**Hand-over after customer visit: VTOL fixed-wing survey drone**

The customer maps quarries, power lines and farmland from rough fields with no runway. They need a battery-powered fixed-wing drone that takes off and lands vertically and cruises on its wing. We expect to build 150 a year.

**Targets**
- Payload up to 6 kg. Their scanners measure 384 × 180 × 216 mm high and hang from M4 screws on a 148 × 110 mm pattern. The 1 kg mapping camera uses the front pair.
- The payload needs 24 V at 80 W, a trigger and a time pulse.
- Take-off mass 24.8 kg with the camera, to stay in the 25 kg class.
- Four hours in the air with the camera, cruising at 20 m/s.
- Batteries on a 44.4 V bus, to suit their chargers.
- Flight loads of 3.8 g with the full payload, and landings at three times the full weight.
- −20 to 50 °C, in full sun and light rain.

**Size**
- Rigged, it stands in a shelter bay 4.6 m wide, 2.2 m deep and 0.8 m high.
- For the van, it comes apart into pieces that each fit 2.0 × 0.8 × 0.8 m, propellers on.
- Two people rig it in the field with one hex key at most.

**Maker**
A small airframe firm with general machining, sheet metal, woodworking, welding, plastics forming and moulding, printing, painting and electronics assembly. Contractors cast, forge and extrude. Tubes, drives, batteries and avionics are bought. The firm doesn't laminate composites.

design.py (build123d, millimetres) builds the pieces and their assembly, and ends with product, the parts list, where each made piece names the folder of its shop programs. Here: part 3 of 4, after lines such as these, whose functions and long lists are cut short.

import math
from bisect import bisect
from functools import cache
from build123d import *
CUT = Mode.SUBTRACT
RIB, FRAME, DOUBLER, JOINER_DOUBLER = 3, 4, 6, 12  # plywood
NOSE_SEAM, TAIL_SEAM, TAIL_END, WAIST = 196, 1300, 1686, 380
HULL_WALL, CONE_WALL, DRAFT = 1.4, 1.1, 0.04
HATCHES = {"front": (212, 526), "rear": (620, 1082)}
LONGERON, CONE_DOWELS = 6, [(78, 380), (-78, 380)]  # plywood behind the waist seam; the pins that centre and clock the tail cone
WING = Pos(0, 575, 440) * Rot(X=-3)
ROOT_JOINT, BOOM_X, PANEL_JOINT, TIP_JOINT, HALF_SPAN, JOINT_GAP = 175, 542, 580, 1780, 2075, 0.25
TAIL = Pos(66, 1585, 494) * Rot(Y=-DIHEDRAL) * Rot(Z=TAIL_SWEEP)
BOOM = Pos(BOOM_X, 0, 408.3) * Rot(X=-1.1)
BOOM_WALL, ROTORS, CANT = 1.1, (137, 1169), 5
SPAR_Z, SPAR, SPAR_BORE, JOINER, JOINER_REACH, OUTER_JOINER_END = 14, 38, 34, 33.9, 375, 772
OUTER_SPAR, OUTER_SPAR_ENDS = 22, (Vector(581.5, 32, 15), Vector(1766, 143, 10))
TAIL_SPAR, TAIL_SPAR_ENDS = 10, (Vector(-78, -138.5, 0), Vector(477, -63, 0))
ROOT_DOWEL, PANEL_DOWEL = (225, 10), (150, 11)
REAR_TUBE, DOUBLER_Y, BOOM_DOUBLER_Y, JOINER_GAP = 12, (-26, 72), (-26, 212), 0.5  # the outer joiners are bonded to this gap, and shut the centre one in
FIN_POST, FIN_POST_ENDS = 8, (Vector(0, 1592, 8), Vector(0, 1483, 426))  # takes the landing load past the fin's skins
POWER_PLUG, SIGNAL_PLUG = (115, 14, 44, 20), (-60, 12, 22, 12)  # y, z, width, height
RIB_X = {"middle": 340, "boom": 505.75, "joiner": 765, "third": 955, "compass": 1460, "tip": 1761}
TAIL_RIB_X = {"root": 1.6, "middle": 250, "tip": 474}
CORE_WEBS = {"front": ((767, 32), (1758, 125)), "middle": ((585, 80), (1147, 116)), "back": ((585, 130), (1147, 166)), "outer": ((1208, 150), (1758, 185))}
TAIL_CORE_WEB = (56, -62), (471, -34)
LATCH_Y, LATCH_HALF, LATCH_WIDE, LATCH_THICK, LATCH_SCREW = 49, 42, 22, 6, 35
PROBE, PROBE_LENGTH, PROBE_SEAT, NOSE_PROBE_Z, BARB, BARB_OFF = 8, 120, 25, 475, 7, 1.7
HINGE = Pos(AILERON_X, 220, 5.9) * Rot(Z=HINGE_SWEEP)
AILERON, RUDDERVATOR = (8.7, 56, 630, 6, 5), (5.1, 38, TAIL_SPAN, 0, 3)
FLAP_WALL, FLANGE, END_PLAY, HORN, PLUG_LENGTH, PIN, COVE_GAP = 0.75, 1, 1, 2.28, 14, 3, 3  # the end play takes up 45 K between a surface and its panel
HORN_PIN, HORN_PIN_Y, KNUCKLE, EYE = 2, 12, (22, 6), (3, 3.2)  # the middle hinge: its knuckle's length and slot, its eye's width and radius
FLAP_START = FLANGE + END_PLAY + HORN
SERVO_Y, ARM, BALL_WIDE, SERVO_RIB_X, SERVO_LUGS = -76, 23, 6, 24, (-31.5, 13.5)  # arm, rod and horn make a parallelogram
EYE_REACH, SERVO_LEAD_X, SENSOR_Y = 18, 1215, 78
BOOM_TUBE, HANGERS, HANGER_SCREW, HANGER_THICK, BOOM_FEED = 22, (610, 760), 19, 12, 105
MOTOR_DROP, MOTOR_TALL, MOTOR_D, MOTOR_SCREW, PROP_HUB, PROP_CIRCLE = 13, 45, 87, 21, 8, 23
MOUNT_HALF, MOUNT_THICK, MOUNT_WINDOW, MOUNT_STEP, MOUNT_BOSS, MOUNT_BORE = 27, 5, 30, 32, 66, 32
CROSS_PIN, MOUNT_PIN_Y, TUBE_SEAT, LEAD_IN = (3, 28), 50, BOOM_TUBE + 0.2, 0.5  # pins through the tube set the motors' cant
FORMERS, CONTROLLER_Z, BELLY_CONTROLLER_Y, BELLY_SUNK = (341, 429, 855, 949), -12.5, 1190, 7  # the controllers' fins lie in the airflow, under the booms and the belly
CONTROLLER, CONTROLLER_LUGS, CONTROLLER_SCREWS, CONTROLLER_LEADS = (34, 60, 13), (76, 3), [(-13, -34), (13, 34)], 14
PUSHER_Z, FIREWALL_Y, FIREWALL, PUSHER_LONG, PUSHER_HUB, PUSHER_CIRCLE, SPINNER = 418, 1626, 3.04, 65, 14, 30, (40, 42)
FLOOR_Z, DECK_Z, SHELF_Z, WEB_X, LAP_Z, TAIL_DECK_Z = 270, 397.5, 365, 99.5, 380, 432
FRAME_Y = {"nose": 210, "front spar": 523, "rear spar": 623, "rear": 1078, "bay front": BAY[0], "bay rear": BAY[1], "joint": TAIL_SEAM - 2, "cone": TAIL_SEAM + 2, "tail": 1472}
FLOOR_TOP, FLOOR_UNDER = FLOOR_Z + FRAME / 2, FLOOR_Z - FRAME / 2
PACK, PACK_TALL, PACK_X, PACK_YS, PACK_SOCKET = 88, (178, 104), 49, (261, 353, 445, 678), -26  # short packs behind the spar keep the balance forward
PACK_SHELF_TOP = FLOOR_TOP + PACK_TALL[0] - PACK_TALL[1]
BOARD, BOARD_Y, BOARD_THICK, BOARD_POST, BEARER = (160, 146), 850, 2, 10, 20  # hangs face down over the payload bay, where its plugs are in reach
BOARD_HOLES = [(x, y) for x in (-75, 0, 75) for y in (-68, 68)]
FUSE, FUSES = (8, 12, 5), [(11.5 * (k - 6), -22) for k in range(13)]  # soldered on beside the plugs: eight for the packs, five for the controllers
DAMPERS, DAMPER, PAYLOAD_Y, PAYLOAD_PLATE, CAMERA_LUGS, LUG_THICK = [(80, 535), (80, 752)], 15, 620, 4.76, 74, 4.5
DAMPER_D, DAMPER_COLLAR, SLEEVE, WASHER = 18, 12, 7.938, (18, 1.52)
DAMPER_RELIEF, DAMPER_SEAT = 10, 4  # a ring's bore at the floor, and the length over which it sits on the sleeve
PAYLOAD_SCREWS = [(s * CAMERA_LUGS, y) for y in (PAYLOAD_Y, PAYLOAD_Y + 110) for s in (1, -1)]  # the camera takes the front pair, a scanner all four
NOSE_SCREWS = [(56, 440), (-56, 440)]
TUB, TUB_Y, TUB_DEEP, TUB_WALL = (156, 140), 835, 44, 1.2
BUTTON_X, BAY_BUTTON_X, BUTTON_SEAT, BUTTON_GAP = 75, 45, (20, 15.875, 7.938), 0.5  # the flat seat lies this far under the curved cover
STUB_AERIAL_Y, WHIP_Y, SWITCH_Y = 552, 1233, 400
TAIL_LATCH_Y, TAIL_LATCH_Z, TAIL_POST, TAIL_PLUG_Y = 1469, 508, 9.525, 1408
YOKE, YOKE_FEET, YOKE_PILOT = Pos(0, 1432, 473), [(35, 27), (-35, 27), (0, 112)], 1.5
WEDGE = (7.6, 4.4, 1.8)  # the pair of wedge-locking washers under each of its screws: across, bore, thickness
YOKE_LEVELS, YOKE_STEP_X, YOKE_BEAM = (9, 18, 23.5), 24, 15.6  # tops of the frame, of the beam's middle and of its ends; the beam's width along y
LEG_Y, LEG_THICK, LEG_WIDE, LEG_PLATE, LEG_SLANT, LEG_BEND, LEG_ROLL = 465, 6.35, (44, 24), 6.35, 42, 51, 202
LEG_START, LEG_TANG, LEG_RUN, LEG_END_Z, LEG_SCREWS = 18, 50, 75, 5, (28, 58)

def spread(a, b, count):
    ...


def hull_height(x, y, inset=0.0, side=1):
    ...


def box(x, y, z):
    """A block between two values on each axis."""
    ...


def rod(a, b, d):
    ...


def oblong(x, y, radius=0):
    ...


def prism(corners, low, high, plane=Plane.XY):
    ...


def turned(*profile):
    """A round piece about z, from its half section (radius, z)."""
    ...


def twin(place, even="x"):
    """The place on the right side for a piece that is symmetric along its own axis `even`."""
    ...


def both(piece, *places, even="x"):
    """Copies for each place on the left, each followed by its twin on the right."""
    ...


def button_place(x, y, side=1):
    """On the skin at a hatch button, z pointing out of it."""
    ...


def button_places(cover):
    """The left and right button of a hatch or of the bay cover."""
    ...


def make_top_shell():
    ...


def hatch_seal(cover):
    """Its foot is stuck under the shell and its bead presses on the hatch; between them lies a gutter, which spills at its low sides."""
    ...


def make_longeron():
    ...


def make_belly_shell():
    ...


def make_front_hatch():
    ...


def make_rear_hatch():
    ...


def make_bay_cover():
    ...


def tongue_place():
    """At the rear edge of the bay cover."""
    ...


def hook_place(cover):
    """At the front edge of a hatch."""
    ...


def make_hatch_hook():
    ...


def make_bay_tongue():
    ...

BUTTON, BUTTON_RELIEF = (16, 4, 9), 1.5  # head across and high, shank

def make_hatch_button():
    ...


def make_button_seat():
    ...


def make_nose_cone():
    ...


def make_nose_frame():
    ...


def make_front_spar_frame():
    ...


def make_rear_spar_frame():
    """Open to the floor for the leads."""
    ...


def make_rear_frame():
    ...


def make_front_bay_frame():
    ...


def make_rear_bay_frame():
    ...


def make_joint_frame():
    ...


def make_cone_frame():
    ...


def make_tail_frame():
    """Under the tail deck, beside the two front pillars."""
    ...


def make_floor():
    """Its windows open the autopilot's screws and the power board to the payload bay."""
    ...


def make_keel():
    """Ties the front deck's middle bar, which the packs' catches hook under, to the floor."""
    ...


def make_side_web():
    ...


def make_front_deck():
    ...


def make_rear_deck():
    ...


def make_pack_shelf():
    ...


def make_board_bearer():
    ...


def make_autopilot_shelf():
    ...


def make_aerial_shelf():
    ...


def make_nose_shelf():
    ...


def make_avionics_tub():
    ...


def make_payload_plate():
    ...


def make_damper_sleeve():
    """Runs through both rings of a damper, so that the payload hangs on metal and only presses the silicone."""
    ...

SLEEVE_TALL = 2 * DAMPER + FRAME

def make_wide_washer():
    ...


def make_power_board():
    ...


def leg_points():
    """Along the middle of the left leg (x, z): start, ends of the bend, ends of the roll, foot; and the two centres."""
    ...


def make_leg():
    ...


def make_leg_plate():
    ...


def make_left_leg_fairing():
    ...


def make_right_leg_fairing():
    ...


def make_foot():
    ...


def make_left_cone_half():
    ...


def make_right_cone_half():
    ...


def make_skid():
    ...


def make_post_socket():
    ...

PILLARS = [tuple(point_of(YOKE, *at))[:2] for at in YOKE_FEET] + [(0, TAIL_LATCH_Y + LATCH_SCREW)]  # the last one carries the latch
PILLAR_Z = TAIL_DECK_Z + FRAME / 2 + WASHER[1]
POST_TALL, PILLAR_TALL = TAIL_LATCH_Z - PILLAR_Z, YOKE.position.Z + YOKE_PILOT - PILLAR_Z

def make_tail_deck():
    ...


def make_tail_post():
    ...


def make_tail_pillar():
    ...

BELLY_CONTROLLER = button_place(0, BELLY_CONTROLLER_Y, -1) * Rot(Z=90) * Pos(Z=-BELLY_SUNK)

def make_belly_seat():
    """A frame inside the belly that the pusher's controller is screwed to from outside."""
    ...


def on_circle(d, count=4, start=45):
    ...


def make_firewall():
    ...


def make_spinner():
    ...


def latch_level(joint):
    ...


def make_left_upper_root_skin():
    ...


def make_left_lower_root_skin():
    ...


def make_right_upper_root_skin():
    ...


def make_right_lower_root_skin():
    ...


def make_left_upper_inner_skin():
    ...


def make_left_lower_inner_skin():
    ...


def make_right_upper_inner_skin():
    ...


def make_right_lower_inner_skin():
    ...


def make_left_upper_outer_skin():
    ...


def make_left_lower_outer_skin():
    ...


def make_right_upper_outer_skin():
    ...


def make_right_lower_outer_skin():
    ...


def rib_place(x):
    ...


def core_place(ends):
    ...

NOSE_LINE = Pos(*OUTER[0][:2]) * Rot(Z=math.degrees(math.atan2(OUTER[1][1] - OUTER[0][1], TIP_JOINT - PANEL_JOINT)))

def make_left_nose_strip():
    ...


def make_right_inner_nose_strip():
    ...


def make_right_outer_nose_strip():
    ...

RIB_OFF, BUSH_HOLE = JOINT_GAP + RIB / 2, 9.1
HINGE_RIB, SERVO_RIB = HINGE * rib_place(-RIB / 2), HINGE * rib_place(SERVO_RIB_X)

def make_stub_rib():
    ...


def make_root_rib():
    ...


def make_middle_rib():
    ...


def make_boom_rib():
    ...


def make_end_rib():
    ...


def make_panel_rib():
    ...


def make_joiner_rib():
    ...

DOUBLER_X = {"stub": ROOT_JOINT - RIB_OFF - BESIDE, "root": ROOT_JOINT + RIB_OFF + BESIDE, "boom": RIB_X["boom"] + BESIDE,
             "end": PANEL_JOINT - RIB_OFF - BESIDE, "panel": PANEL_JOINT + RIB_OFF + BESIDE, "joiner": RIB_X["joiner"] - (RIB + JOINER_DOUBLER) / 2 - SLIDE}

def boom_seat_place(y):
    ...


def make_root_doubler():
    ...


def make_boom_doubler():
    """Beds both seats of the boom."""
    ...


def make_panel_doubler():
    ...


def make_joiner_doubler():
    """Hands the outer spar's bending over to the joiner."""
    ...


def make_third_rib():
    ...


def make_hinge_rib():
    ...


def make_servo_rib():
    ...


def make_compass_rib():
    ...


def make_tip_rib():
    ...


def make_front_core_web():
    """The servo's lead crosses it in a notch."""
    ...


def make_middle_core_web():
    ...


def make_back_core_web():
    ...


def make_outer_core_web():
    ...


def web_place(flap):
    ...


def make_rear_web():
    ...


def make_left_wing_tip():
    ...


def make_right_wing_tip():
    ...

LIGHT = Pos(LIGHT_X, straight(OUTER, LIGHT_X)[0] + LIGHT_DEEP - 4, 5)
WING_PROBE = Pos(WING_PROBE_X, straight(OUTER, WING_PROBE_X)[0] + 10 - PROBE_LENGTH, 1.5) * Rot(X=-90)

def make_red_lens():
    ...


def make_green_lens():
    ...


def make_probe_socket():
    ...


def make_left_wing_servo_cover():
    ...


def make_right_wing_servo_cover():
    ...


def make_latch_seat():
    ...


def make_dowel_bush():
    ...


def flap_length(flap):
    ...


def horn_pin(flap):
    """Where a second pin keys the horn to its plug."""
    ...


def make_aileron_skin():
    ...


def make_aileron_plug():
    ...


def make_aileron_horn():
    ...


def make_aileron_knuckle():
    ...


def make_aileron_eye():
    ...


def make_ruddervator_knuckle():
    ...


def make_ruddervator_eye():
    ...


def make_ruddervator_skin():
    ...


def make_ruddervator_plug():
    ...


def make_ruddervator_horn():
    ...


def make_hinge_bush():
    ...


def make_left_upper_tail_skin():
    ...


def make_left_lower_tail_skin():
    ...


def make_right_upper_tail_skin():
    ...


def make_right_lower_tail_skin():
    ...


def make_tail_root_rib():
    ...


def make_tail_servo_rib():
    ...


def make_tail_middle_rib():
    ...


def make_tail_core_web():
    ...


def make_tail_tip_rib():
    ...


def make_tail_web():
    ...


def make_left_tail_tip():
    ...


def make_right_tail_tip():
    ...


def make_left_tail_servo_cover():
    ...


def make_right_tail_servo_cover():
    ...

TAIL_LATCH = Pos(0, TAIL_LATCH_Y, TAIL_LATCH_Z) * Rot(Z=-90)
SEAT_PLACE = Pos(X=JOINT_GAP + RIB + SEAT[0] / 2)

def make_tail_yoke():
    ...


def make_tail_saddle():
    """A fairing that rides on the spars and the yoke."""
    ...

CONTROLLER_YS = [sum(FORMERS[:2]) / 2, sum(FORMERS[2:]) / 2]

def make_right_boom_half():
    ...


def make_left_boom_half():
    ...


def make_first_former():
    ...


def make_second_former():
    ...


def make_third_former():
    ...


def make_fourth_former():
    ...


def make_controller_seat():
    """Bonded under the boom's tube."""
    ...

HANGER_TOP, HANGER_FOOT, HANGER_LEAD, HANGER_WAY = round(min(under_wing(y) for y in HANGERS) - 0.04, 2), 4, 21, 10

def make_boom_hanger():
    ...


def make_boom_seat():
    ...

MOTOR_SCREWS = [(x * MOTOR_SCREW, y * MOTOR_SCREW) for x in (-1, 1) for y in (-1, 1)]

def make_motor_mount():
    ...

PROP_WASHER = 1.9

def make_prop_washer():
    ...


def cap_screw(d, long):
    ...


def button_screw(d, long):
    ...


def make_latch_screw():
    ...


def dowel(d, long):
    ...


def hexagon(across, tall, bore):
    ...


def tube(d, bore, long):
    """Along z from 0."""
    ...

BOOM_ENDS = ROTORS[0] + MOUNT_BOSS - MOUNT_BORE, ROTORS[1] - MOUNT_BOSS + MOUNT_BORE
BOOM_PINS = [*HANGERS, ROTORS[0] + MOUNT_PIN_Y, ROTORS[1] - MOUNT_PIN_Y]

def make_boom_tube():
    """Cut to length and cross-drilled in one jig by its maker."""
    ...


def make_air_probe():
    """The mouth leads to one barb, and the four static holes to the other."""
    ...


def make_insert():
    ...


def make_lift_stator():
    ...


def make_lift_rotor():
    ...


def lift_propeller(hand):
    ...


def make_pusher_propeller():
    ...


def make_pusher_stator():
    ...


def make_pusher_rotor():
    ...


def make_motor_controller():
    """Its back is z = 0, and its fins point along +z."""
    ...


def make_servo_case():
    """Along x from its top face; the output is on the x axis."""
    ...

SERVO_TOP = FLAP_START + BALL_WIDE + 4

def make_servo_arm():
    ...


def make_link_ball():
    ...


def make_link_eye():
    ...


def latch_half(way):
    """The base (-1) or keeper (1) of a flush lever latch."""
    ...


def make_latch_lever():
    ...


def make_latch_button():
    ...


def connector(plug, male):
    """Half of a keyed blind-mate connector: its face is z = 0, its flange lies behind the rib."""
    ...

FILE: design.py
def battery(tall):
    """A sprung catch at each side hooks under the deck. Each ends in a pad in a finger well on top, so that the pinch which lifts the pack frees it."""
    half, catch = PACK / 2, DECK_Z - RIB / 2 - FLOOR_TOP - PACK_TALL[0] + tall - 0.1
    pad, well, root, give = 14, tall - 17, catch - 45, 5
    arm = [(half, root), (half, well), (pad + 3, well), (pad + 3, tall), (pad, tall), (pad, well - 3), (half - 1.5, well - 3), (half - 1.5, root)]
    room = [(half + 1, root), (half + 1, well + 1), (pad + 3, well + 1), (pad + 3, tall), (pad - give, tall), (pad - give, well - 5), (half - 1.5 - give, well - 5), (half - 1.5 - give, root)]
    barb = [(half - 1, catch), (half + 1.6, catch), (half, catch - 8), (half - 1, catch - 8)]
    with BuildPart() as part:
        with BuildSketch():
            RectangleRounded(PACK, PACK, 10)
        extrude(amount=tall)
        chamfer(part.edges().group_by(Axis.Z)[-1], 7)
        add(box((-15.1, 15.1), (PACK_SOCKET - 7.1, PACK_SOCKET + 7.1), (0, 8.2)), mode=CUT)
        for s in (-1, 1):
            for x in spread(-27, 27, 10):  # grip ribs
                add(box((x - 1.2, x + 1.2), (s * 18, s * 32), (tall - 2, tall)), mode=CUT)
            add(box((s * (pad + 3), s * (pad + 21)), (-14, 14), (well, tall)), mode=CUT)
            add(prism([(s * x, z) for x, z in room], -11, 11, Plane.XZ), mode=CUT)
            for corners in (arm, barb):
                add(prism([(s * x, z) for x, z in corners], -9, 9, Plane.XZ))
    return part.part


def make_battery_socket():
    with BuildPart() as part:
        add(box((-15, 15), (-7, 7), (-FRAME - 10, 8)))
        add(box((-22, 22), (-10, 10), (-FRAME - 2, -FRAME)))
    return part.part


NOSE_SHELF_Z, AERIAL_SHELF_Z, TUB_FLOOR = 278, 432, DECK_Z + RIB / 2 - TUB_DEEP + TUB_WALL
UNITS = {  # cased units, each on two M3 screws: size, where each copy stands, lens
    "Radar": ((52, 36, 14), [(0, 160, NOSE_SHELF_Z + RIB / 2)], 30),
    "Rangefinder": ((40, 22, 18), [(0, 120, NOSE_SHELF_Z + RIB / 2), (0, 1045, FLOOR_TOP)], 18),
    "Airspeed sensor": ((30, 16, 10), [(0, 194, NOSE_SHELF_Z + RIB / 2)], 0),
    "Vision unit": ((50, 32, 20), [(0, 985, FLOOR_TOP)], 18),
    "Autopilot": ((96, 62, 28), [(0, 573, SHELF_Z + RIB / 2)], 0),
    "Positioning board": ((60, 74, 16), [(36, TUB_Y, TUB_FLOOR)], 0),
    "Radio": ((60, 74, 24), [(-36, TUB_Y, TUB_FLOOR)], 0),
    "Patch aerial": ((52, 52, 10), [(0, 1022, AERIAL_SHELF_Z + RIB / 2)], 0)}


def unit(name):
    (wide, long, tall), _, lens = UNITS[name]
    with BuildPart() as part:
        with BuildSketch():
            RectangleRounded(wide, long, 3)
        extrude(amount=tall)
        chamfer(part.edges().group_by(Axis.Z)[-1], 1)
        if lens:
            add(rod((0, 0, 0), (0, 0, -6), lens))
        for x in spread(12 - wide / 2, wide / 2 - 12, int(wide / 9)) if long > 60 else ():  # cooling ribs
            add(box((x - 1.5, x + 1.5), (8 - long / 2, long / 2 - 8), (tall - 2, tall)), mode=CUT)
        for s in (-1, 1):
            add(rod((s * (wide / 2 - 4), 0, 0), (s * (wide / 2 - 4), 0, 8), 3), mode=CUT)
    return part.part


def make_camera():
    with BuildPart() as part:
        add(prism(oblong((-52, 52), (-66, 66), 10), -44, 0))
        add(prism(oblong((-CAMERA_LUGS - 10, CAMERA_LUGS + 10), (-20, 20), 8), -LUG_THICK, 0))
        add(turned((0, -44), (21, -44), (21, -58), (18, -58), (16, -54), (0, -55)))
        for s in (-1, 1):
            add(rod((s * CAMERA_LUGS, 0, -LUG_THICK), (s * CAMERA_LUGS, 0, 0), 4.5), mode=CUT)
    return part.part


def make_damper():
    """One of two rings; its collar stands in the floor's hole. Only its far end sits on the sleeve, so that it gives sideways too."""
    r, collar, bore, relief, step = DAMPER_D / 2, DAMPER_COLLAR / 2, SLEEVE / 2 + 0.03, DAMPER_RELIEF / 2, DAMPER - DAMPER_SEAT
    return turned((relief, 0.1 - FRAME / 2), (collar, 0.1 - FRAME / 2), (collar, 0), (r, 0), (r, DAMPER), (bore, DAMPER), (bore, step), (relief, step))


def make_stub_aerial():
    return turned((0, -9), (3, -9), (3, 0), (22, 0), (22, 5, 2), (13, 9, 4), (12, 44, 3), (0, 44))


def make_whip_aerial():
    return turned((0, -9), (3, -9), (3, 0), (6, 0), (6, 22), (4.5, 26), (4, 176, 3), (0, 176))


def make_arming_switch():
    with BuildPart() as part:
        add(turned((0, -10), (6, -10), (6, 0), (3, 0), (3, 8), (2, 8), (2, 13), (0, 13)))
        add(box((-3, 3), (-0.3, 0.3), (-15, -10)))
    return part.part


def make_pushrod():
    return turned((0, SERVO_Y + 20), (1.15, SERVO_Y + 20), (1.5, SERVO_Y + 20.35), (1.5, 0), (0, 0))


def make_light():
    return prism(oblong((-13, 13), (-8, 8), 1), -4, 4)


def make_wing_sensor():
    return prism(oblong((-13, 13), (-7, 7), 2), 0, 8)


def make_fuse():
    wide, long, tall = FUSE
    return box((-wide / 2, wide / 2), (-long / 2, long / 2), (0, tall))


# ---------------------------------------------------------------- where things sit

def across(y):
    return Pos(Y=y) * Plane.XZ.location


def pointing(at, way):
    return Plane(Vector(at), z_dir=Vector(way)).location


def tube_between(a, b, d, bore):
    return tube(d, bore, round((Vector(b) - Vector(a)).length))


SIDES, COVERS = (1, -1), ("front", "rear", "bay")
FLIP, OUTBOARD, INBOARD = Rot(X=180), Rot(Y=90), Rot(Y=-90)
JOINTS = (ROOT_JOINT, PANEL_JOINT)
PUSHER = Pos(0, FIREWALL_Y + FIREWALL, PUSHER_Z) * Rot(X=-90)
MOTORS = [BOOM * Rot(Y=-CANT) * Pos(0, y, -MOTOR_DROP) * Rot(Z=turn) for y, turn in zip(ROTORS, (0, 180))]
PROP_ANGLES, PUSHER_ANGLE = (0, 0, 0, 0), 45  # front left, front right, rear left, rear right
SURFACES = [(WING * HINGE, AILERON), (TAIL, RUDDERVATOR)]
LINK_X = FLAP_START + BALL_WIDE / 2
PAYLOAD_Z = FLOOR_UNDER - DAMPER
BEARER_Z = PACK_SHELF_TOP - FRAME / 2
BOARD_PLACE = Pos(0, BOARD_Y, BEARER_Z - FRAME / 2 - BOARD_POST) * Rot(Y=180)


def rotor_places():
    return [at * Rot(Z=angle) for at, angle in zip((at for m in MOTORS for at in (m, twin(m))), PROP_ANGLES)]


def controller_places():
    booms = [BOOM * Pos(0, y, CONTROLLER_Z) * FLIP for y in CONTROLLER_YS]
    return [at for place in booms for at in (place, twin(place))] + [BELLY_CONTROLLER]


def latch_places():
    wings = [WING * Pos(x, LATCH_Y, latch_level(x)) for x in JOINTS]
    return [at for place in wings for at in (place, twin(place, "y"))] + [TAIL_LATCH]


def plug_place(joint, plug, way):
    return WING * rib_place(joint + way * JOINT_GAP) * Pos(*plug[:2]) * Rot(Y=90 - 90 * way)


def kit(piece, *places, even="x"):
    """Copies at the left and right aileron, then at the left and right ruddervator, for each place."""
    return both(piece, *(hinge * place for place in places for hinge, _ in SURFACES), even=even)


def flap_parts(k, piece, kind):
    hinge, flap = SURFACES[k]
    at, long = hinge * Rot(X=-flap[3]) * Pos(X=FLAP_START), flap_length(flap)
    if kind == "skin":
        return both(piece, *(at * Pos(X=long / 2) * Rot(Y=turn) for turn in (0, 180)))
    if kind == "plug":
        return both(piece, *(at * rib_place(x) for x in (PLUG_LENGTH / 2, long - PLUG_LENGTH / 2)), even="z")
    if kind == "knuckle":
        return both(piece, at * rib_place(long / 2), even="z")
    if kind == "eye":
        return both(piece, hinge * Pos(X=FLAP_START + long / 2))
    return both(piece, hinge * rib_place(FLAP_START - HORN / 2), even="z")


def flap_pins():
    """Along each hinge line: the pin of the middle hinge, and the pin that keys the horn."""
    return ([hinge * Pos(X=FLAP_START + flap_length(flap) / 2 - 10) * OUTBOARD for hinge, flap in SURFACES],
            [hinge * Pos(FLAP_START - HORN, *horn_pin(flap)) * OUTBOARD for hinge, flap in SURFACES])


def hinge_ends():
    """At each bearing, z pointing toward its control surface."""
    return [hinge * OUTBOARD for hinge, _ in SURFACES] + [hinge * Pos(X=flap[2]) * INBOARD for hinge, flap in SURFACES]


def unit_screws(plates):
    return [Pos(x + s * (UNITS[name][0][0] / 2 - 4), y, z - thick) * FLIP for name, k, thick in plates for x, y, z in [UNITS[name][1][k]] for s in SIDES]


ON_PLYWOOD = [("Radar", 0, RIB), ("Rangefinder", 0, RIB), ("Airspeed sensor", 0, RIB), ("Rangefinder", 1, FRAME), ("Vision unit", 0, FRAME), ("Autopilot", 0, RIB), ("Patch aerial", 0, RIB)]
IN_TUB = [("Positioning board", 0, TUB_WALL), ("Radio", 0, TUB_WALL)]


if __name__ == "__main__":
    buttons = [place for name in COVERS for place in button_places(name)]
    rotors, controllers, latches = rotor_places(), controller_places(), latch_places()
    packs = [Pos(s * PACK_X, y, FLOOR_TOP if y < FRAME_Y["rear spar"] else PACK_SHELF_TOP) for y in PACK_YS for s in SIDES]
    nose_screws = [Pos(x, FRAME_Y["nose"] - FRAME / 2, z) * Rot(X=-90) for x, z in NOSE_SCREWS]
    posts, dampers = [Pos(x, y, PILLAR_Z) for x, y in PILLARS], [Pos(s * x, y) for x, y in DAMPERS for s in SIDES]
    washers = [at * Pos(Z=PAYLOAD_Z + SLEEVE_TALL) for at in dampers] + [at * Pos(Z=-drop) for drop in (WASHER[1], FRAME + 2 * WASHER[1]) for at in posts]
    aerials = [Pos(0, y, hull_height(0, y) + 0.02) for y in (STUB_AERIAL_Y, WHIP_Y)]
    dowels = [WING * Pos(x, *at) for x, at in zip(JOINTS, (ROOT_DOWEL, PANEL_DOWEL))]
    spar, sensor = WING * Pos(Z=SPAR_Z), WING * rib_place(RIB_X["compass"]) * Pos(SENSOR_Y, 11)
    hub, tail_plug = Pos(Z=-MOTOR_TALL - PROP_HUB / 2), Pos(0, TAIL_PLUG_Y, TAIL_DECK_Z - FRAME / 2 + RIB)
    camera, switch, nut = Pos(0, PAYLOAD_Y, PAYLOAD_Z - PAYLOAD_PLATE), button_place(0, SWITCH_Y, -1), hexagon(10, 3, 6)
    button, m2x6, m2x8, m3x6, m3x8, m4x10 = make_hatch_button(), cap_screw(2, 6), cap_screw(2, 8), cap_screw(3, 6), cap_screw(3, 8), button_screw(4, 10)
    m4x14, canted, (middle_pins, horn_pins) = cap_screw(4, 14), BOOM * Rot(Y=-CANT), flap_pins()
    probe, seat, signal_socket, signal_plug = make_air_probe(), make_latch_seat(), connector(SIGNAL_PLUG, False), connector(SIGNAL_PLUG, True)
    assembly = Compound(children=[
        Pos(Z=FLOOR_Z) * make_floor(),  # Floor-1
        Location() * make_top_shell(),  # Top shell-1
        Location() * make_belly_shell(),  # Belly shell-1
        Location() * make_nose_cone(),  # Nose cone-1
        Location() * make_front_hatch(),  # Front hatch-1
        Location() * make_rear_hatch(),  # Rear hatch-1
        Location() * make_bay_cover(),  # Bay cover-1
        *[hook_place(name) * piece for piece in [make_hatch_hook()] for name in HATCHES],  # Hatch hook
        tongue_place() * make_bay_tongue(),  # Bay tongue-1
        Location() * hatch_seal("front"),  # Front seal-1
        Location() * hatch_seal("rear"),  # Rear seal-1
        *[at * button for at in buttons],  # Hatch button
        *[at * Pos(Z=-HULL_WALL - BUTTON_GAP) * piece for piece in [make_button_seat()] for at in buttons],  # Button seat
        *[at * piece for piece in [make_button_seat()] for at in nose_screws],  # Nose seat
        *[at * Pos(Z=FRAME) * m4x10 for at in nose_screws],  # Nose screw
        across(FRAME_Y["nose"]) * make_nose_frame(),  # Nose frame-1
        across(FRAME_Y["front spar"]) * make_front_spar_frame(),  # Front spar frame-1
        across(FRAME_Y["rear spar"]) * make_rear_spar_frame(),  # Rear spar frame-1
        across(FRAME_Y["rear"]) * make_rear_frame(),  # Rear frame-1
        across(FRAME_Y["bay front"]) * make_front_bay_frame(),  # Front bay frame-1
        across(FRAME_Y["bay rear"]) * make_rear_bay_frame(),  # Rear bay frame-1
        across(FRAME_Y["joint"]) * make_joint_frame(),  # Joint frame-1
        across(FRAME_Y["cone"]) * make_cone_frame(),  # Cone frame-1
        *[Pos(x, TAIL_SEAM - 8, z) * Rot(X=-90) * piece for piece in [dowel(4, 16)] for x, z in CONE_DOWELS],  # Cone dowel
        across(FRAME_Y["tail"]) * make_tail_frame(),  # Tail frame-1
        *both(make_side_web(), rib_place(WEB_X), even="z"),  # Side web
        *both(make_longeron(), Pos(Z=WAIST), even="z"),  # Longeron
        rib_place(0) * make_keel(),  # Keel-1
        Pos(Z=DECK_Z) * make_front_deck(),  # Front deck-1
        Pos(Z=DECK_Z) * make_rear_deck(),  # Rear deck-1
        Pos(Z=PACK_SHELF_TOP - FRAME / 2) * make_pack_shelf(),  # Pack shelf-1
        Pos(Z=SHELF_Z) * make_autopilot_shelf(),  # Autopilot shelf-1
        Pos(Z=AERIAL_SHELF_Z) * make_aerial_shelf(),  # Aerial shelf-1
        Pos(Z=NOSE_SHELF_Z) * make_nose_shelf(),  # Nose shelf-1
        Pos(0, TUB_Y, DECK_Z + RIB / 2) * make_avionics_tub(),  # Avionics tub-1
        *[at * probe for at in (Pos(Z=NOSE_PROBE_Z) * Rot(X=-90), twin(WING * WING_PROBE))],  # Air probe

        *[Pos(0, BOARD_Y + y, BEARER_Z) * piece for piece in [make_board_bearer()] for x, y in BOARD_HOLES if x == 0],  # Board bearer
        BOARD_PLACE * make_power_board(),  # Power board-1
        *[BOARD_PLACE * Pos(*at, BOARD_THICK) * piece for piece in [make_fuse()] for at in FUSES[:8]],  # Pack fuse
        *[BOARD_PLACE * Pos(*at, BOARD_THICK) * piece for piece in [make_fuse()] for at in FUSES[8:]],  # Drive fuse
        *[BOARD_PLACE * Pos(x, y, -BOARD_POST) * piece for piece in [hexagon(5.5, BOARD_POST, 3)] for x, y in BOARD_HOLES],  # Standoff
        *[BOARD_PLACE * Pos(x, y, -BOARD_POST - FRAME) * FLIP * m3x8 for x, y in BOARD_HOLES],  # Standoff screw
        *[BOARD_PLACE * Pos(x, y, BOARD_THICK) * m3x6 for x, y in BOARD_HOLES],  # Board screw
        *[at * piece for piece in [battery(PACK_TALL[0])] for at in packs[:6]],  # Battery
        *[at * piece for piece in [battery(PACK_TALL[1])] for at in packs[6:]],  # Short battery

        *[at * Pos(Y=PACK_SOCKET) * piece for piece in [make_battery_socket()] for at in packs],  # Battery socket
        *[Pos(*at) * unit("Radar") for at in UNITS["Radar"][1]],  # Radar
        *[Pos(*at) * piece for piece in [unit("Rangefinder")] for at in UNITS["Rangefinder"][1]],  # Rangefinder
        *[Pos(*at) * unit("Airspeed sensor") for at in UNITS["Airspeed sensor"][1]],  # Airspeed sensor
        *[Pos(*at) * unit("Vision unit") for at in UNITS["Vision unit"][1]],  # Vision unit
        *[Pos(*at) * unit("Autopilot") for at in UNITS["Autopilot"][1]],  # Autopilot
        *[Pos(*at) * unit("Positioning board") for at in UNITS["Positioning board"][1]],  # Positioning board
        *[Pos(*at) * unit("Radio") for at in UNITS["Radio"][1]],  # Radio
        *[Pos(*at) * unit("Patch aerial") for at in UNITS["Patch aerial"][1]],  # Patch aerial
        *[at * m3x8 for at in unit_screws(ON_PLYWOOD)],  # Unit screw
        *[at * m3x6 for at in unit_screws(IN_TUB)],  # Tub screw
        aerials[0] * make_stub_aerial(),  # Stub aerial-1
        aerials[1] * make_whip_aerial(),  # Whip aerial-1
        *[at * Pos(Z=-HULL_WALL - 3.06) * nut for at in aerials],  # Aerial nut
        switch * Pos(Z=-HULL_WALL - 0.03) * make_arming_switch(),  # Arming switch-1
        switch * nut,  # Switch nut-1
        *[at * side * piece for piece in [make_damper()] for side in (Pos(Z=FLOOR_TOP), Pos(Z=FLOOR_UNDER) * FLIP) for at in dampers],  # Damper
        *[at * Pos(Z=PAYLOAD_Z) * piece for piece in [make_damper_sleeve()] for at in dampers],  # Damper sleeve
        *[at * Pos(Z=WASHER[1] / 2) * piece for piece in [make_wide_washer()] for at in washers],  # Wide washer
        *[at * Pos(Z=WASHER[1]) * piece for piece in [button_screw(4, 8)] for at in washers[:4]],  # Damper screw
        *[at * Pos(Z=PAYLOAD_Z - PAYLOAD_PLATE) * FLIP * m4x10 for at in dampers],  # Plate screw
        Pos(Z=PAYLOAD_Z - PAYLOAD_PLATE / 2) * make_payload_plate(),  # Payload plate-1
        camera * make_camera(),  # Camera-1
        *[camera * Pos(s * CAMERA_LUGS, 0, -LUG_THICK) * FLIP * button for s in SIDES],  # Camera button

        Pos(0, LEG_Y, FLOOR_UNDER - LEG_PLATE / 2) * make_leg_plate(),  # Leg plate-1
        *both(make_leg(), Pos(Y=LEG_Y), even="y"),  # Leg
        *both(button_screw(5, 12), *(Pos(x, LEG_Y, FLOOR_UNDER) for x in LEG_SCREWS)),  # Leg screw
        Location() * make_left_leg_fairing(),  # Left leg fairing-1
        Location() * make_right_leg_fairing(),  # Right leg fairing-1
        *both(make_foot(), Pos(leg_points()[0][-1].X, LEG_Y)),  # Foot

        Location() * make_left_cone_half(),  # Left cone half-1
        Location() * make_right_cone_half(),  # Right cone half-1
        INBOARD * make_skid(),  # Skid-1
        Pos(Z=TAIL_DECK_Z) * make_tail_deck(),  # Tail deck-1
        pointing(FIN_POST_ENDS[0], FIN_POST_ENDS[1] - FIN_POST_ENDS[0]) * tube_between(*FIN_POST_ENDS, FIN_POST, 6),  # Fin post-1
        Location() * make_post_socket(),  # Post socket-1
        *[at * piece for piece in [make_tail_pillar()] for at in posts[:3]],  # Tail pillar
        posts[3] * make_tail_post(),  # Tail post-1
        *[at * FLIP * m4x14 for at in washers[8:]],  # Post screw
        tail_plug * FLIP * signal_socket,  # Tail socket-1
        tail_plug * Rot(Z=180) * signal_plug,  # Tail plug-1
        across(FIREWALL_Y + FIREWALL / 2) * Pos(Y=PUSHER_Z) * make_firewall(),  # Firewall-1
        PUSHER * make_pusher_stator(),  # Pusher stator-1
        PUSHER * make_pusher_rotor(),  # Pusher rotor-1
        *[PUSHER * Pos(x, y, -FIREWALL) * FLIP * m4x10 for x, y in on_circle(PUSHER_CIRCLE)],  # Pusher screw
        PUSHER * Pos(Z=PUSHER_LONG + PUSHER_HUB / 2) * Rot(Z=PUSHER_ANGLE) * FLIP * make_pusher_propeller(),  # Pusher propeller-1
        PUSHER * Pos(Z=PUSHER_LONG + PUSHER_HUB) * make_spinner(),  # Spinner-1

        spar * Pos(X=JOINT_GAP - ROOT_JOINT) * OUTBOARD * tube(SPAR, SPAR_BORE, 2 * (ROOT_JOINT - JOINT_GAP)),  # Joiner sleeve-1
        spar * Pos(X=-JOINER_REACH) * OUTBOARD * tube(JOINER, 29, 2 * JOINER_REACH),  # Centre joiner-1
        WING * Pos(5 - ROOT_JOINT, *ROOT_DOWEL) * OUTBOARD * tube(REAR_TUBE, 9, 2 * (ROOT_JOINT - 5)),  # Rear tube-1
        *both(tube(SPAR, SPAR_BORE, PANEL_JOINT - ROOT_JOINT - 2 * JOINT_GAP), spar * Pos(X=ROOT_JOINT + JOINT_GAP) * OUTBOARD),  # Inner spar
        *both(tube(JOINER, 29, OUTER_JOINER_END - JOINER_REACH - JOINER_GAP), spar * Pos(X=OUTER_JOINER_END) * INBOARD),  # Outer joiner
        *both(tube_between(*OUTER_SPAR_ENDS, OUTER_SPAR, 19), WING * pointing(OUTER_SPAR_ENDS[0], OUTER_SPAR_ENDS[1] - OUTER_SPAR_ENDS[0])),  # Outer spar
        WING * make_left_upper_root_skin(),  # Left upper root skin-1
        WING * make_left_lower_root_skin(),  # Left lower root skin-1
        WING * make_right_upper_root_skin(),  # Right upper root skin-1
        WING * make_right_lower_root_skin(),  # Right lower root skin-1
        WING * make_left_upper_inner_skin(),  # Left upper inner skin-1
        WING * make_left_lower_inner_skin(),  # Left lower inner skin-1
        WING * make_right_upper_inner_skin(),  # Right upper inner skin-1
        WING * make_right_lower_inner_skin(),  # Right lower inner skin-1
        WING * make_left_upper_outer_skin(),  # Left upper outer skin-1
        WING * make_left_lower_outer_skin(),  # Left lower outer skin-1
        WING * make_right_upper_outer_skin(),  # Right upper outer skin-1
        WING * make_right_lower_outer_skin(),  # Right lower outer skin-1
        WING * make_left_wing_tip(),  # Left wing tip-1
        WING * make_right_wing_tip(),  # Right wing tip-1
        *both(make_stub_rib(), WING * rib_place(ROOT_JOINT - RIB_OFF), even="z"),  # Stub rib
        *both(make_root_rib(), WING * rib_place(ROOT_JOINT + RIB_OFF), even="z"),  # Root rib
        *both(make_middle_rib(), WING * rib_place(RIB_X["middle"]), even="z"),  # Middle rib
        *both(make_boom_rib(), WING * rib_place(RIB_X["boom"]), even="z"),  # Boom rib
        *both(make_end_rib(), WING * rib_place(PANEL_JOINT - RIB_OFF), even="z"),  # End rib
        *both(make_panel_rib(), WING * rib_place(PANEL_JOINT + RIB_OFF), even="z"),  # Panel rib
        *both(make_joiner_rib(), WING * rib_place(RIB_X["joiner"]), even="z"),  # Joiner rib
        *both(make_third_rib(), WING * rib_place(RIB_X["third"]), even="z"),  # Third rib
        *both(make_hinge_rib(), WING * HINGE_RIB, even="z"),  # Hinge rib
        *both(make_servo_rib(), WING * SERVO_RIB, even="z"),  # Servo rib
        *both(make_compass_rib(), WING * rib_place(RIB_X["compass"]), even="z"),  # Compass rib
        *both(make_tip_rib(), WING * rib_place(RIB_X["tip"]), even="z"),  # Tip rib
        *both(make_root_doubler(), *(WING * rib_place(DOUBLER_X[name]) for name in ("stub", "root")), even="z"),  # Root doubler
        *both(make_boom_doubler(), *(WING * rib_place(DOUBLER_X[name]) for name in ("boom", "end")), even="z"),  # Boom doubler
        *both(make_panel_doubler(), WING * rib_place(DOUBLER_X["panel"]), even="z"),  # Panel doubler
        *both(make_joiner_doubler(), WING * rib_place(DOUBLER_X["joiner"]), even="z"),  # Joiner doubler
        *both(make_rear_web(), WING * HINGE * web_place(AILERON), even="z"),  # Rear web
        *both(make_front_core_web(), WING * core_place(CORE_WEBS["front"]), even="z"),  # Front core web
        *both(make_middle_core_web(), WING * core_place(CORE_WEBS["middle"]), even="z"),  # Middle core web
        *both(make_back_core_web(), WING * core_place(CORE_WEBS["back"]), even="z"),  # Back core web
        *both(make_outer_core_web(), WING * core_place(CORE_WEBS["outer"]), even="z"),  # Outer core web
        WING * NOSE_LINE * make_left_nose_strip(),  # Left nose strip-1
        twin(WING * NOSE_LINE) * make_right_inner_nose_strip(),  # Right inner nose strip-1
        twin(WING * NOSE_LINE) * make_right_outer_nose_strip(),  # Right outer nose strip-1
        *both(make_dowel_bush(), *(at * turn * Pos(Z=JOINT_GAP) for at in dowels for turn in (INBOARD, OUTBOARD))),  # Dowel bush
        *both(dowel(6, 24), *(at * OUTBOARD * Pos(Z=-12) for at in dowels)),  # Dowel
        *both(connector(POWER_PLUG, False), plug_place(ROOT_JOINT, POWER_PLUG, -1)),  # Power socket
        *both(connector(POWER_PLUG, True), plug_place(ROOT_JOINT, POWER_PLUG, 1)),  # Power plug
        *both(signal_socket, plug_place(PANEL_JOINT, SIGNAL_PLUG, -1)),  # Signal socket
        *both(signal_plug, plug_place(PANEL_JOINT, SIGNAL_PLUG, 1)),  # Signal plug
        *[at * Rot(Z=turn) * SEAT_PLACE * seat for turn, count in ((180, 4), (0, 5)) for at in latches[:count]],  # Latch seat
        *[at * piece for piece in [latch_half(-1)] for at in latches],  # Latch base
        *[at * piece for piece in [latch_half(1)] for at in latches],  # Latch keeper
        *[at * piece for piece in [make_latch_lever()] for at in latches],  # Latch lever
        *[at * piece for piece in [make_latch_button()] for at in latches],  # Latch button
        *[at * Pos(s * LATCH_SCREW, 0, LATCH_THICK) * piece for piece in [make_latch_screw()] for at in latches for s in SIDES],  # Latch screw
        WING * make_red_lens(),  # Red lens-1
        WING * make_green_lens(),  # Green lens-1
        *both(make_light(), WING * LIGHT),  # Light
        WING * make_probe_socket(),  # Probe socket-1
        *[sensor * Rot(Y=turn) * Pos(Z=RIB / 2) * piece for piece in [make_wing_sensor()] for turn in (0, 180)],  # Magnetometer
        twin(sensor * Rot(Y=180) * Pos(Z=RIB / 2)) * make_wing_sensor(),  # Wing airspeed sensor-1
        WING * make_left_wing_servo_cover(),  # Left wing servo cover-1
        WING * make_right_wing_servo_cover(),  # Right wing servo cover-1

        Location() * make_tail_saddle(),  # Tail saddle-1
        YOKE * make_tail_yoke(),  # Tail yoke-1
        *[YOKE * Pos(x, y, YOKE_LEVELS[0]) * piece for piece in [tube(*WEDGE)] for x, y in YOKE_FEET],  # Wedge washer
        *[YOKE * Pos(x, y, YOKE_LEVELS[0] + WEDGE[2]) * piece for piece in [cap_screw(4, 16)] for x, y in YOKE_FEET],  # Yoke screw
        *both(tube_between(*TAIL_SPAR_ENDS, TAIL_SPAR, 8), TAIL * pointing(TAIL_SPAR_ENDS[0], TAIL_SPAR_ENDS[1] - TAIL_SPAR_ENDS[0])),  # Tail spar
        *both(make_tail_root_rib(), TAIL * rib_place(TAIL_RIB_X["root"]), even="z"),  # Tail root rib
        *both(make_tail_servo_rib(), TAIL * rib_place(SERVO_RIB_X), even="z"),  # Tail servo rib
        *both(make_tail_middle_rib(), TAIL * rib_place(TAIL_RIB_X["middle"]), even="z"),  # Tail middle rib
        *both(make_tail_tip_rib(), TAIL * rib_place(TAIL_RIB_X["tip"]), even="z"),  # Tail tip rib
        *both(make_tail_web(), TAIL * web_place(RUDDERVATOR), even="z"),  # Tail web
        *both(make_tail_core_web(), TAIL * core_place(TAIL_CORE_WEB), even="z"),  # Tail core web
        TAIL * make_left_upper_tail_skin(),  # Left upper tail skin-1
        TAIL * make_left_lower_tail_skin(),  # Left lower tail skin-1
        twin(TAIL) * make_right_upper_tail_skin(),  # Right upper tail skin-1
        twin(TAIL) * make_right_lower_tail_skin(),  # Right lower tail skin-1
        TAIL * make_left_tail_tip(),  # Left tail tip-1
        twin(TAIL) * make_right_tail_tip(),  # Right tail tip-1
        TAIL * make_left_tail_servo_cover(),  # Left tail servo cover-1
        twin(TAIL) * make_right_tail_servo_cover(),  # Right tail servo cover-1

        *flap_parts(0, make_aileron_skin(), "skin"),  # Aileron skin
        *flap_parts(0, make_aileron_plug(), "plug"),  # Aileron plug
        *flap_parts(0, make_aileron_horn(), "horn"),  # Aileron horn
        *flap_parts(0, make_aileron_knuckle(), "knuckle"),  # Aileron knuckle
        *flap_parts(0, make_aileron_eye(), "eye"),  # Aileron eye
        *flap_parts(1, make_ruddervator_skin(), "skin"),  # Ruddervator skin
        *flap_parts(1, make_ruddervator_plug(), "plug"),  # Ruddervator plug
        *flap_parts(1, make_ruddervator_horn(), "horn"),  # Ruddervator horn
        *flap_parts(1, make_ruddervator_knuckle(), "knuckle"),  # Ruddervator knuckle
        *flap_parts(1, make_ruddervator_eye(), "eye"),  # Ruddervator eye
        *both(make_hinge_bush(), *hinge_ends()),  # Hinge bush
        *both(dowel(PIN, 20), *(at * Pos(Z=-4) for at in hinge_ends())),  # Hinge pin
        *both(dowel(PIN, 20), *middle_pins),  # Middle pin
        *both(dowel(HORN_PIN, 10), *horn_pins),  # Horn pin
        *kit(make_servo_case(), Pos(SERVO_TOP, SERVO_Y), even="z"),  # Servo case
        *kit(make_servo_arm(), Pos(SERVO_TOP, SERVO_Y), even="y"),  # Servo arm
        *kit(m2x6, *(Pos(SERVO_RIB_X + RIB / 2, SERVO_Y + y) * OUTBOARD for y in SERVO_LUGS)),  # Servo screw
        *kit(make_link_ball(), *(Pos(LINK_X, y, -ARM) * OUTBOARD for y in (0, SERVO_Y))),  # Link ball
        *kit(make_link_eye(), *(Pos(LINK_X, y, -ARM) * OUTBOARD * Rot(Z=turn) for y, turn in ((0, -90), (SERVO_Y, 90))), even="y"),  # Link eye
        *kit(make_pushrod(), Pos(LINK_X, -10, -ARM) * Rot(X=-90)),  # Pushrod
        *kit(hexagon(5.5, 1.5, 3), Pos(LINK_X, -EYE_REACH, -ARM) * Rot(X=90), Pos(LINK_X, SERVO_Y + EYE_REACH, -ARM) * Rot(X=-90)),  # Lock nut
        *kit(m2x8, Pos(FLAP_START + BALL_WIDE, 0, -ARM) * OUTBOARD, Pos(FLAP_START, SERVO_Y, -ARM) * INBOARD),  # Link screw

        *both(make_left_boom_half(), BOOM),  # Left boom half
        *both(make_right_boom_half(), BOOM),  # Right boom half
        *both(make_boom_tube(), canted * Pos(Y=BOOM_ENDS[0]) * Rot(X=-90)),  # Boom tube
        *both(dowel(*CROSS_PIN), *(canted * Pos(-CROSS_PIN[1] / 2, y) * OUTBOARD for y in BOOM_PINS)),  # Cross pin
        *both(make_first_former(), BOOM * across(FORMERS[0])),  # First former
        *both(make_second_former(), BOOM * across(FORMERS[1])),  # Second former
        *both(make_third_former(), BOOM * across(FORMERS[2])),  # Third former
        *both(make_fourth_former(), BOOM * across(FORMERS[3])),  # Fourth former
        *both(make_boom_hanger(), *(BOOM * across(y) for y in HANGERS), even="z"),  # Boom hanger
        *both(tube(HANGER_WAY, 7.5, HANGER_THICK), *(BOOM * across(y) * Pos(0, HANGER_LEAD, -HANGER_THICK / 2) for y in HANGERS)),  # Grommet
        *both(make_boom_seat(), *map(boom_seat_place, HANGERS)),  # Boom seat
        *both(m4x14, *(BOOM * Pos(s * HANGER_SCREW, y, HANGER_TOP - HANGER_FOOT) * FLIP for y in HANGERS for s in SIDES)),  # Hanger screw
        *[at * piece for piece in [make_controller_seat()] for at in controllers[:4]],  # Controller seat
        Location() * make_belly_seat(),  # Belly seat-1
        *[at * Pos(*spot) * piece for piece in [make_insert()] for at in controllers for spot in CONTROLLER_SCREWS],  # Insert
        *[at * piece for piece in [make_motor_controller()] for at in controllers],  # Motor controller
        *[at * Pos(*spot, CONTROLLER_LUGS[1]) * m3x8 for at in controllers for spot in CONTROLLER_SCREWS],  # Controller screw
        *both(make_motor_mount(), *MOTORS),  # Motor mount
        *both(make_lift_stator(), *MOTORS),  # Lift stator
        *both(m4x10, *(at * Pos(x, y, MOUNT_THICK) for x, y in MOTOR_SCREWS for at in MOTORS)),  # Motor screw
        *[at * piece for piece in [make_lift_rotor()] for at in rotors],  # Lift rotor
        *[at * hub * piece for piece in [lift_propeller(1)] for at in rotors[0::3]],  # Left-turning propeller
        *[at * hub * piece for piece in [lift_propeller(-1)] for at in rotors[1:3]],  # Right-turning propeller
        *[at * hub * Pos(Z=-(PROP_HUB + PROP_WASHER) / 2) * piece for piece in [make_prop_washer()] for at in rotors],  # Prop washer
        *[at * hub * Pos(x, y, -PROP_HUB / 2 - PROP_WASHER) * FLIP * piece for piece in [cap_screw(3, 16)] for x, y in on_circle(PROP_CIRCLE) for at in rotors],  # Prop screw
    ])

    # ------------------------------------------------------------ pieces

    WHITE, CARBON, DARK, BLACK, METAL = "white paint", "#23272d paint", "#23272d plastic", "black plastic", "aluminium"
    HANDS = ("Left", "Right")
    pieces = {}

    def made(material, finish, *names, **more):
        """A name that begins with * stands for a left and a right piece."""
        for name in (hand + name[1:] if name[0] == "*" else name for name in names for hand in HANDS):
            pieces[name] = {"folder": name.lower().replace(" ", "_"), "material": material, "finish": finish, **more}

    def bought(what, *names, **more):
        for name in names:
            pieces[name] = {"bought": what, **more}

    def xyz(v):
        return [round(c, 3) for c in Vector(v)]

    def thread(d, start, end, male=False):
        return {"male": male, "d": d, "pitch": {2: 0.4, 3: 0.5, 4: 0.7, 5: 0.8, 6: 1, 8: 1.25}[d], "from": xyz(start), "to": xyz(end)}

    def tapped(d, spots, top, bottom):
        return [thread(d, (x, y, top), (x, y, bottom)) for x, y in spots]

    made("PC", "white plastic", "Top shell", "Belly shell", "Front hatch", "Rear hatch", "Bay cover", "* cone half", "* upper root skin", "* lower root skin",
         "* upper inner skin", "* lower inner skin", "Ruddervator skin")
    made("PC", DARK, "* upper outer skin", "* lower outer skin", "* upper tail skin", "* lower tail skin", "* boom half", "Aileron skin", "Rear web", "Tail web",
         "Left nose strip", "Right inner nose strip", "Right outer nose strip")
    made("PC", "#6b6a2a plastic", "Avionics tub")
    made("resin", "white plastic", "Nose cone", "* leg fairing", "Probe socket")
    made("resin", CARBON, "* wing tip", "* tail tip")
    made("resin", DARK, "* wing servo cover", "* tail servo cover")
    made("resin", "#b0101c plastic", "Red lens")
    made("resin", "#1c8a3a plastic", "Green lens")
    made("PA12", "white plastic", "Belly seat")
    made("PA12", DARK, "Tail saddle")
    made("PA12", "#2a2d31 plastic", "Aileron plug", "Ruddervator plug", "Aileron knuckle", "Ruddervator knuckle", "Aileron eye", "Ruddervator eye", "Foot", "Skid", "Post socket",
         "Hatch hook", "Controller seat")
    made("foam", "#e6e1cf plastic", "Front core web", "Middle core web", "Back core web", "Outer core web", "Tail core web")
    made("plywood", "birch", "Floor", "Nose frame", "Front spar frame", "Rear spar frame", "Rear frame", "Front bay frame", "Rear bay frame", "Joint frame", "Cone frame", "Tail frame",
         "Side web", "Longeron", "Keel", "Front deck", "Rear deck", "Pack shelf", "Board bearer", "Autopilot shelf", "Aerial shelf", "Nose shelf", "Tail deck",
         "Stub rib", "Root rib", "Middle rib", "Boom rib", "End rib", "Panel rib", "Joiner rib", "Third rib", "Hinge rib", "Servo rib", "Compass rib", "Tip rib",
         "Tail root rib", "Tail servo rib", "Tail middle rib", "Tail tip rib", "Root doubler", "Boom doubler", "Panel doubler", "Joiner doubler",
         "First former", "Second former", "Third former", "Fourth former")
    made("aluminium 6061-T6", METAL, "Bay tongue", "Firewall", "Dowel bush", "Boom hanger", "Payload plate", "Aileron horn", "Ruddervator horn", "Damper sleeve", "Wide washer",
         "Button seat", "Latch seat", "Boom seat", "Tail post", "Tail pillar", "Tail yoke", "Spinner", "Motor mount", "Prop washer", "Hatch button")
    made("aluminium 7075-T6", METAL, "Leg plate", "Leg")
    made("brass C360", "brass", "Hinge bush")
    made("FR4", "green plastic", "Power board")
    for name, finish in (("Leg", CARBON), ("Spinner", WHITE), ("Hatch button", "#c0281e paint"), ("Prop washer", CARBON)):
        pieces[name]["finish"] = finish
    pieces["Hatch button"]["threads"] = [thread(4, (0, 0, -BUTTON_RELIEF), (0, 0, -BUTTON[2]), True)]
    pieces["Button seat"]["threads"] = tapped(4, [(0, 0)], 0, -BUTTON_SEAT[2])
    pieces["Payload plate"]["threads"] = tapped(4, PAYLOAD_SCREWS, -PAYLOAD_PLATE / 2, PAYLOAD_PLATE / 2)
    for name, tall in (("Damper sleeve", SLEEVE_TALL), ("Tail pillar", PILLAR_TALL), ("Tail post", POST_TALL)):
        pieces[name]["threads"] = tapped(4, [(0, 0)], 0, 9) + tapped(4, [(0, 0)], tall, tall - 9)
    pieces["Camera button"], pieces["Nose seat"] = pieces["Hatch button"], pieces["Button seat"]

    for size, names in {"ISO4762 M2x6": ["Servo screw"], "ISO4762 M2x8": ["Link screw"], "ISO4762 M3x6": ["Board screw", "Tub screw"], "ISO4762 M3x16": ["Prop screw"],
                        "ISO4762 M3x8": ["Standoff screw", "Unit screw", "Controller screw"], "ISO4762 M4x14": ["Hanger screw", "Post screw"], "ISO4762 M4x16": ["Yoke screw"], "ISO7380 M4x8": ["Damper screw"],
                        "ISO7380 M4x10": ["Plate screw", "Nose screw", "Pusher screw", "Motor screw"], "ISO7380 M5x12": ["Leg screw"], "ISO10642 M4x12": ["Latch screw"],
                        "ISO2338 6x24": ["Dowel"], "ISO2338 4x16": ["Cone dowel"], "ISO2338 3x28": ["Cross pin"], "ISO2338 3x20": ["Hinge pin", "Middle pin"], "ISO2338 2x10": ["Horn pin"],
                        "ISO4035 M6": ["Aerial nut", "Switch nut"], "ISO4035 M3": ["Lock nut"], "ROD M3x56": ["Pushrod"], "INSERT M3x4": ["Insert"]}.items():
        bought(size, *names)
    pieces["Motor screw"]["finish"] = "stainless steel"
    for name, size, grams in (("Joiner sleeve", "38 x 34 x 349.5", 123), ("Centre joiner", "33.9 x 29 x 750", 281), ("Inner spar", "38 x 34 x 404.5", 142), ("Outer joiner", "33.9 x 29 x 396.5", 149),
                              ("Outer spar", "22 x 19 x 1190", 178), ("Tail spar", "10 x 8 x 560", 25), ("Boom tube", "22 x 19 x 964, cross-drilled", 144), ("Rear tube", "12 x 9 x 340", 26), ("Fin post", "8 x 6 x 432", 15)):
        bought("carbon fibre tube " + size, name, material="carbon fibre", finish=DARK, grams=grams)
    LIFT_MOTOR = "brushless outrunner motor 87 mm, 170 rpm/V, 44 V 3300 W, two ball bearings, with Hall index sensor"
    PUSHER_MOTOR = "brushless outrunner motor 56 mm, 190 rpm/V, 44 V 2200 W, two ball bearings, two drive pins"
    SERVO, LINK, LATCH = "sealed digital wing servo 8 V, 2 N m, steel gears 300:1, with arm", "ball link M3 with 2 mm bore", "flush lever latch 84 x 22 with keeper and safety button"
    lug = SERVO_RIB_X - RIB / 2 - SERVO_TOP
    bought(LIFT_MOTOR, "Lift stator", material="aluminium", finish=CARBON, grams=300, threads=tapped(4, MOTOR_SCREWS, 0, -7))
    bought(LIFT_MOTOR, "Lift rotor", material="aluminium", finish=CARBON, grams=200, threads=tapped(3, on_circle(PROP_CIRCLE), -MOTOR_TALL, 8 - MOTOR_TALL))
    bought(PUSHER_MOTOR, "Pusher stator", material="aluminium", finish=CARBON, grams=260, threads=tapped(4, on_circle(PUSHER_CIRCLE), 0, 8))
    bought(PUSHER_MOTOR, "Pusher rotor", material="aluminium", finish=CARBON, grams=170, threads=[thread(8, (0, 0, PUSHER_LONG + PUSHER_HUB + 12), (0, 0, PUSHER_LONG + PUSHER_HUB - 2), True)])
    bought("carbon propeller 25 x 8.5 CCW", "Left-turning propeller", material="carbon fibre", finish="#4a525c plastic", grams=72)
    bought("carbon propeller 25 x 8.5 CW", "Right-turning propeller", material="carbon fibre", finish="#4a525c plastic", grams=72)
    bought("carbon pusher propeller 20 x 13", "Pusher propeller", material="carbon fibre", finish="#30363d plastic", grams=55)
    bought("sealed brushless motor controller 44 V 80 A, finned case, with active braking and propeller parking", "Motor controller", material="aluminium", finish=CARBON, grams=70)
    bought("pitot-static probe 8 x 120, two hose barbs", "Air probe", material="aluminium", finish=METAL, grams=14)
    for name, long, grams in (("Front seal", 1100, 8), ("Rear seal", 1400, 10)):
        bought(f"self-adhesive EPDM sponge P-profile 8.4 x 2.2, {long} long", name, material="foam", finish="black rubber", grams=grams)
    bought(SERVO, "Servo case", material="aluminium", finish=CARBON, grams=38, threads=[thread(2, (lug, y, 0), (lug - 3, y, 0)) for y in SERVO_LUGS])
    bought(SERVO, "Servo arm", material="aluminium", finish=METAL, grams=3, threads=[thread(2, (-4, 0, -ARM), (-1.5, 0, -ARM))])
    bought(LINK, "Link ball", material="brass", finish="brass", grams=0.5)
    bought(LINK, "Link eye", material="PA6", finish=BLACK, grams=0.6, threads=[thread(3, (EYE_REACH, 0, 0), (8, 0, 0))])
    bought(LATCH, "Latch base", "Latch keeper", material="aluminium", finish=CARBON, grams=9)
    bought(LATCH, "Latch lever", material="aluminium", finish=METAL, grams=7)
    bought(LATCH, "Latch button", material="aluminium", finish="#c0281e paint", grams=2)
    for name, what, grams in (("Power socket", "panel socket, 4 x 80 A and 10 signal contacts", 24), ("Power plug", "panel plug, 4 x 80 A and 10 signal contacts", 24),
                              ("Signal socket", "panel socket, 8-way 5 A", 5), ("Signal plug", "panel plug, 8-way 5 A", 5), ("Battery socket", "battery blade socket, 2 x 60 A and 2 data contacts", 9),
                              ("Tail socket", "latching connector pair, 8-way 5 A", 5), ("Tail plug", "latching connector pair, 8-way 5 A", 5),
                              ("Magnetometer", "magnetometer module 5 V 0.1 W", 6), ("Wing airspeed sensor", "differential pressure sensor 5 V 0.1 W", 6)):
        bought(what, name, material="PA6", finish=BLACK, grams=grams)
    bought("LED navigation light module 5 V 1 W", "Light", material="PC", finish="white plastic", grams=4)
    for name, amp_hours, grams in (("Battery", 7.5, 1380), ("Short battery", 2.5, 490)):
        bought(f"lithium smart battery pack 44.4 V {amp_hours} Ah, with protection, thermistor and on-off button", name, material="PC", finish="#1f6f6a plastic", grams=grams)
    for name, what, grams, finish in (("Radar", "millimetre-wave radar altimeter 5 V 2 W", 40, "#c8a04a plastic"), ("Rangefinder", "optical rangefinder 5 V 0.7 W", 15, "#5a86c8 plastic"),
                                      ("Airspeed sensor", "differential pressure sensor 5 V 0.1 W, cased", 8, BLACK), ("Vision unit", "downward vision unit 5 V 2 W", 40, BLACK),
                                      ("Autopilot", "autopilot with three damped inertial units 5 V 5 W", 160, "#c8b43c paint"), ("Positioning board", "RTK satellite receiver 5 V 2 W", 70, "#c8b43c paint"),
                                      ("Radio", "data radio 50 km 5 V 8 W", 120, METAL), ("Patch aerial", "active satellite patch aerial 5 V 0.2 W", 45, "#6fae5a plastic")):
        wide = UNITS[name][0][0]
        bought(what, name, material="aluminium", finish=finish, grams=grams, threads=tapped(3, [(s * (wide / 2 - 4), 0) for s in SIDES], 0, 8))
    bought("helical satellite aerial, M6 stud", "Stub aerial", material="PC", finish=BLACK, grams=35, threads=[thread(6, (0, 0, 0), (0, 0, -9), True)])
    bought("whip aerial, M6 stud", "Whip aerial", material="PC", finish=BLACK, grams=22, threads=[thread(6, (0, 0, 0), (0, 0, -9), True)])
    bought("latching push switch 12 V 1 A, M6 bush", "Arming switch", material="PA6", finish="#c0281e plastic", grams=5, threads=[thread(6, (0, 0, 8), (0, 0, 0), True)])
    bought("mapping camera 42 MP 24 V 15 W", "Camera", material="aluminium", finish="#33363a paint", grams=1000)
    bought("silicone gel bush mount 18 x 15, bore 8 stepped to 10, with collar, 10 Shore A", "Damper", material="silicone", finish="#3fbf6f rubber", grams=3.5)
    bought("rubber sleeve grommet 10 x 7.5 x 12", "Grommet", material="rubber", finish="black rubber", grams=0.5)
    bought("wedge-locking washer pair M4, 7.6 x 1.8", "Wedge washer", material="steel", finish="stainless steel", grams=0.4)
    bought("surface-mount fuse 50 A slow, 60 V DC", "Pack fuse", material="PA6", finish=BLACK, grams=2)
    bought("surface-mount fuse 80 A slow, 60 V DC", "Drive fuse", material="PA6", finish=BLACK, grams=2)
    bought("hexagon spacer M3 x 10, tapped through", "Standoff", material="brass", finish="brass", grams=1.7, threads=tapped(3, [(0, 0)], 0, BOARD_POST))

    # ------------------------------------------------------------ order of assembly, with the bonds made at each step
    # Motor, propeller, post, leg and link screws and the spinner go in with medium threadlocker.
    # The yoke screws are undone in the field, so they go in dry, on wedge-locking washers.
    # The hanger screws pass through a PC skin and go in dry, with a nylon locking patch.
    # The controllers come off from outside on two screws each; the power board comes out through the payload bay.

    joins = []

    def nos(name, *numbers):
        return [f"{name}-{n}" for n in numbers or (1,)]

    def put(copies, way=None, travel=0, glue=(), **more):
        copies = [c if c[0] == "@" or c[-1].isdigit() else c + "-1" for c in ([copies] if isinstance(copies, str) else copies)]
        joins.extend([c, g if g[-1].isdigit() else g + "-1", "glue"] for c in copies for g in glue)
        return {"put": copies, **({"from": xyz(way), "travel": travel} if way else {}), **more}

    def bond(copy, *others):
        joins.extend([copy, other, "glue"] for other in others)

    def group(name, steps, way=None, travel=0, **more):
        return [{"group": name, "steps": steps}, put("@" + name, way, travel, **more)]

    def axes(place, k):
        """The directions of a place's x, y and z on the left (k = 1) or right (k = 2)."""
        p = Plane(place)
        return [Vector(v.X * SIDES[k - 1], v.Y, v.Z) for v in (p.x_dir, p.y_dir, p.z_dir)]

    def seated(n, seat_copy, *way):
        """A controller's seat, with its two inserts."""
        inserts = nos("Insert", 2 * n - 1, 2 * n)
        joins.extend([insert, seat_copy, "press"] for insert in inserts)
        return group(f"controller seat {n}", [put(seat_copy), put(inserts, Plane(controllers[n - 1]).z_dir, 30)], *way)

    def controller_steps(n):
        out = Plane(controllers[n - 1]).z_dir
        return [put(f"Motor controller-{n}", out, 40), put(nos("Controller screw", 2 * n - 1, 2 * n), out, 30)]

    def end_rib(rib_copy, doubler_copy, plug, bush, behind):
        """A rib at a field joint takes its doubler, connector and bush from behind; the last two set while mated to their partners in a jig."""
        return [put(rib_copy), put([plug, f"Dowel bush-{bush}"], behind, 30, [rib_copy]), put(doubler_copy, behind, 30, [rib_copy])]

    def servo(n, rib_copy, along):
        return [put(rib_copy), put([f"Servo case-{n}", f"Servo arm-{n}"], -along, 50), put(nos("Servo screw", n, n + 4), along, 20)]
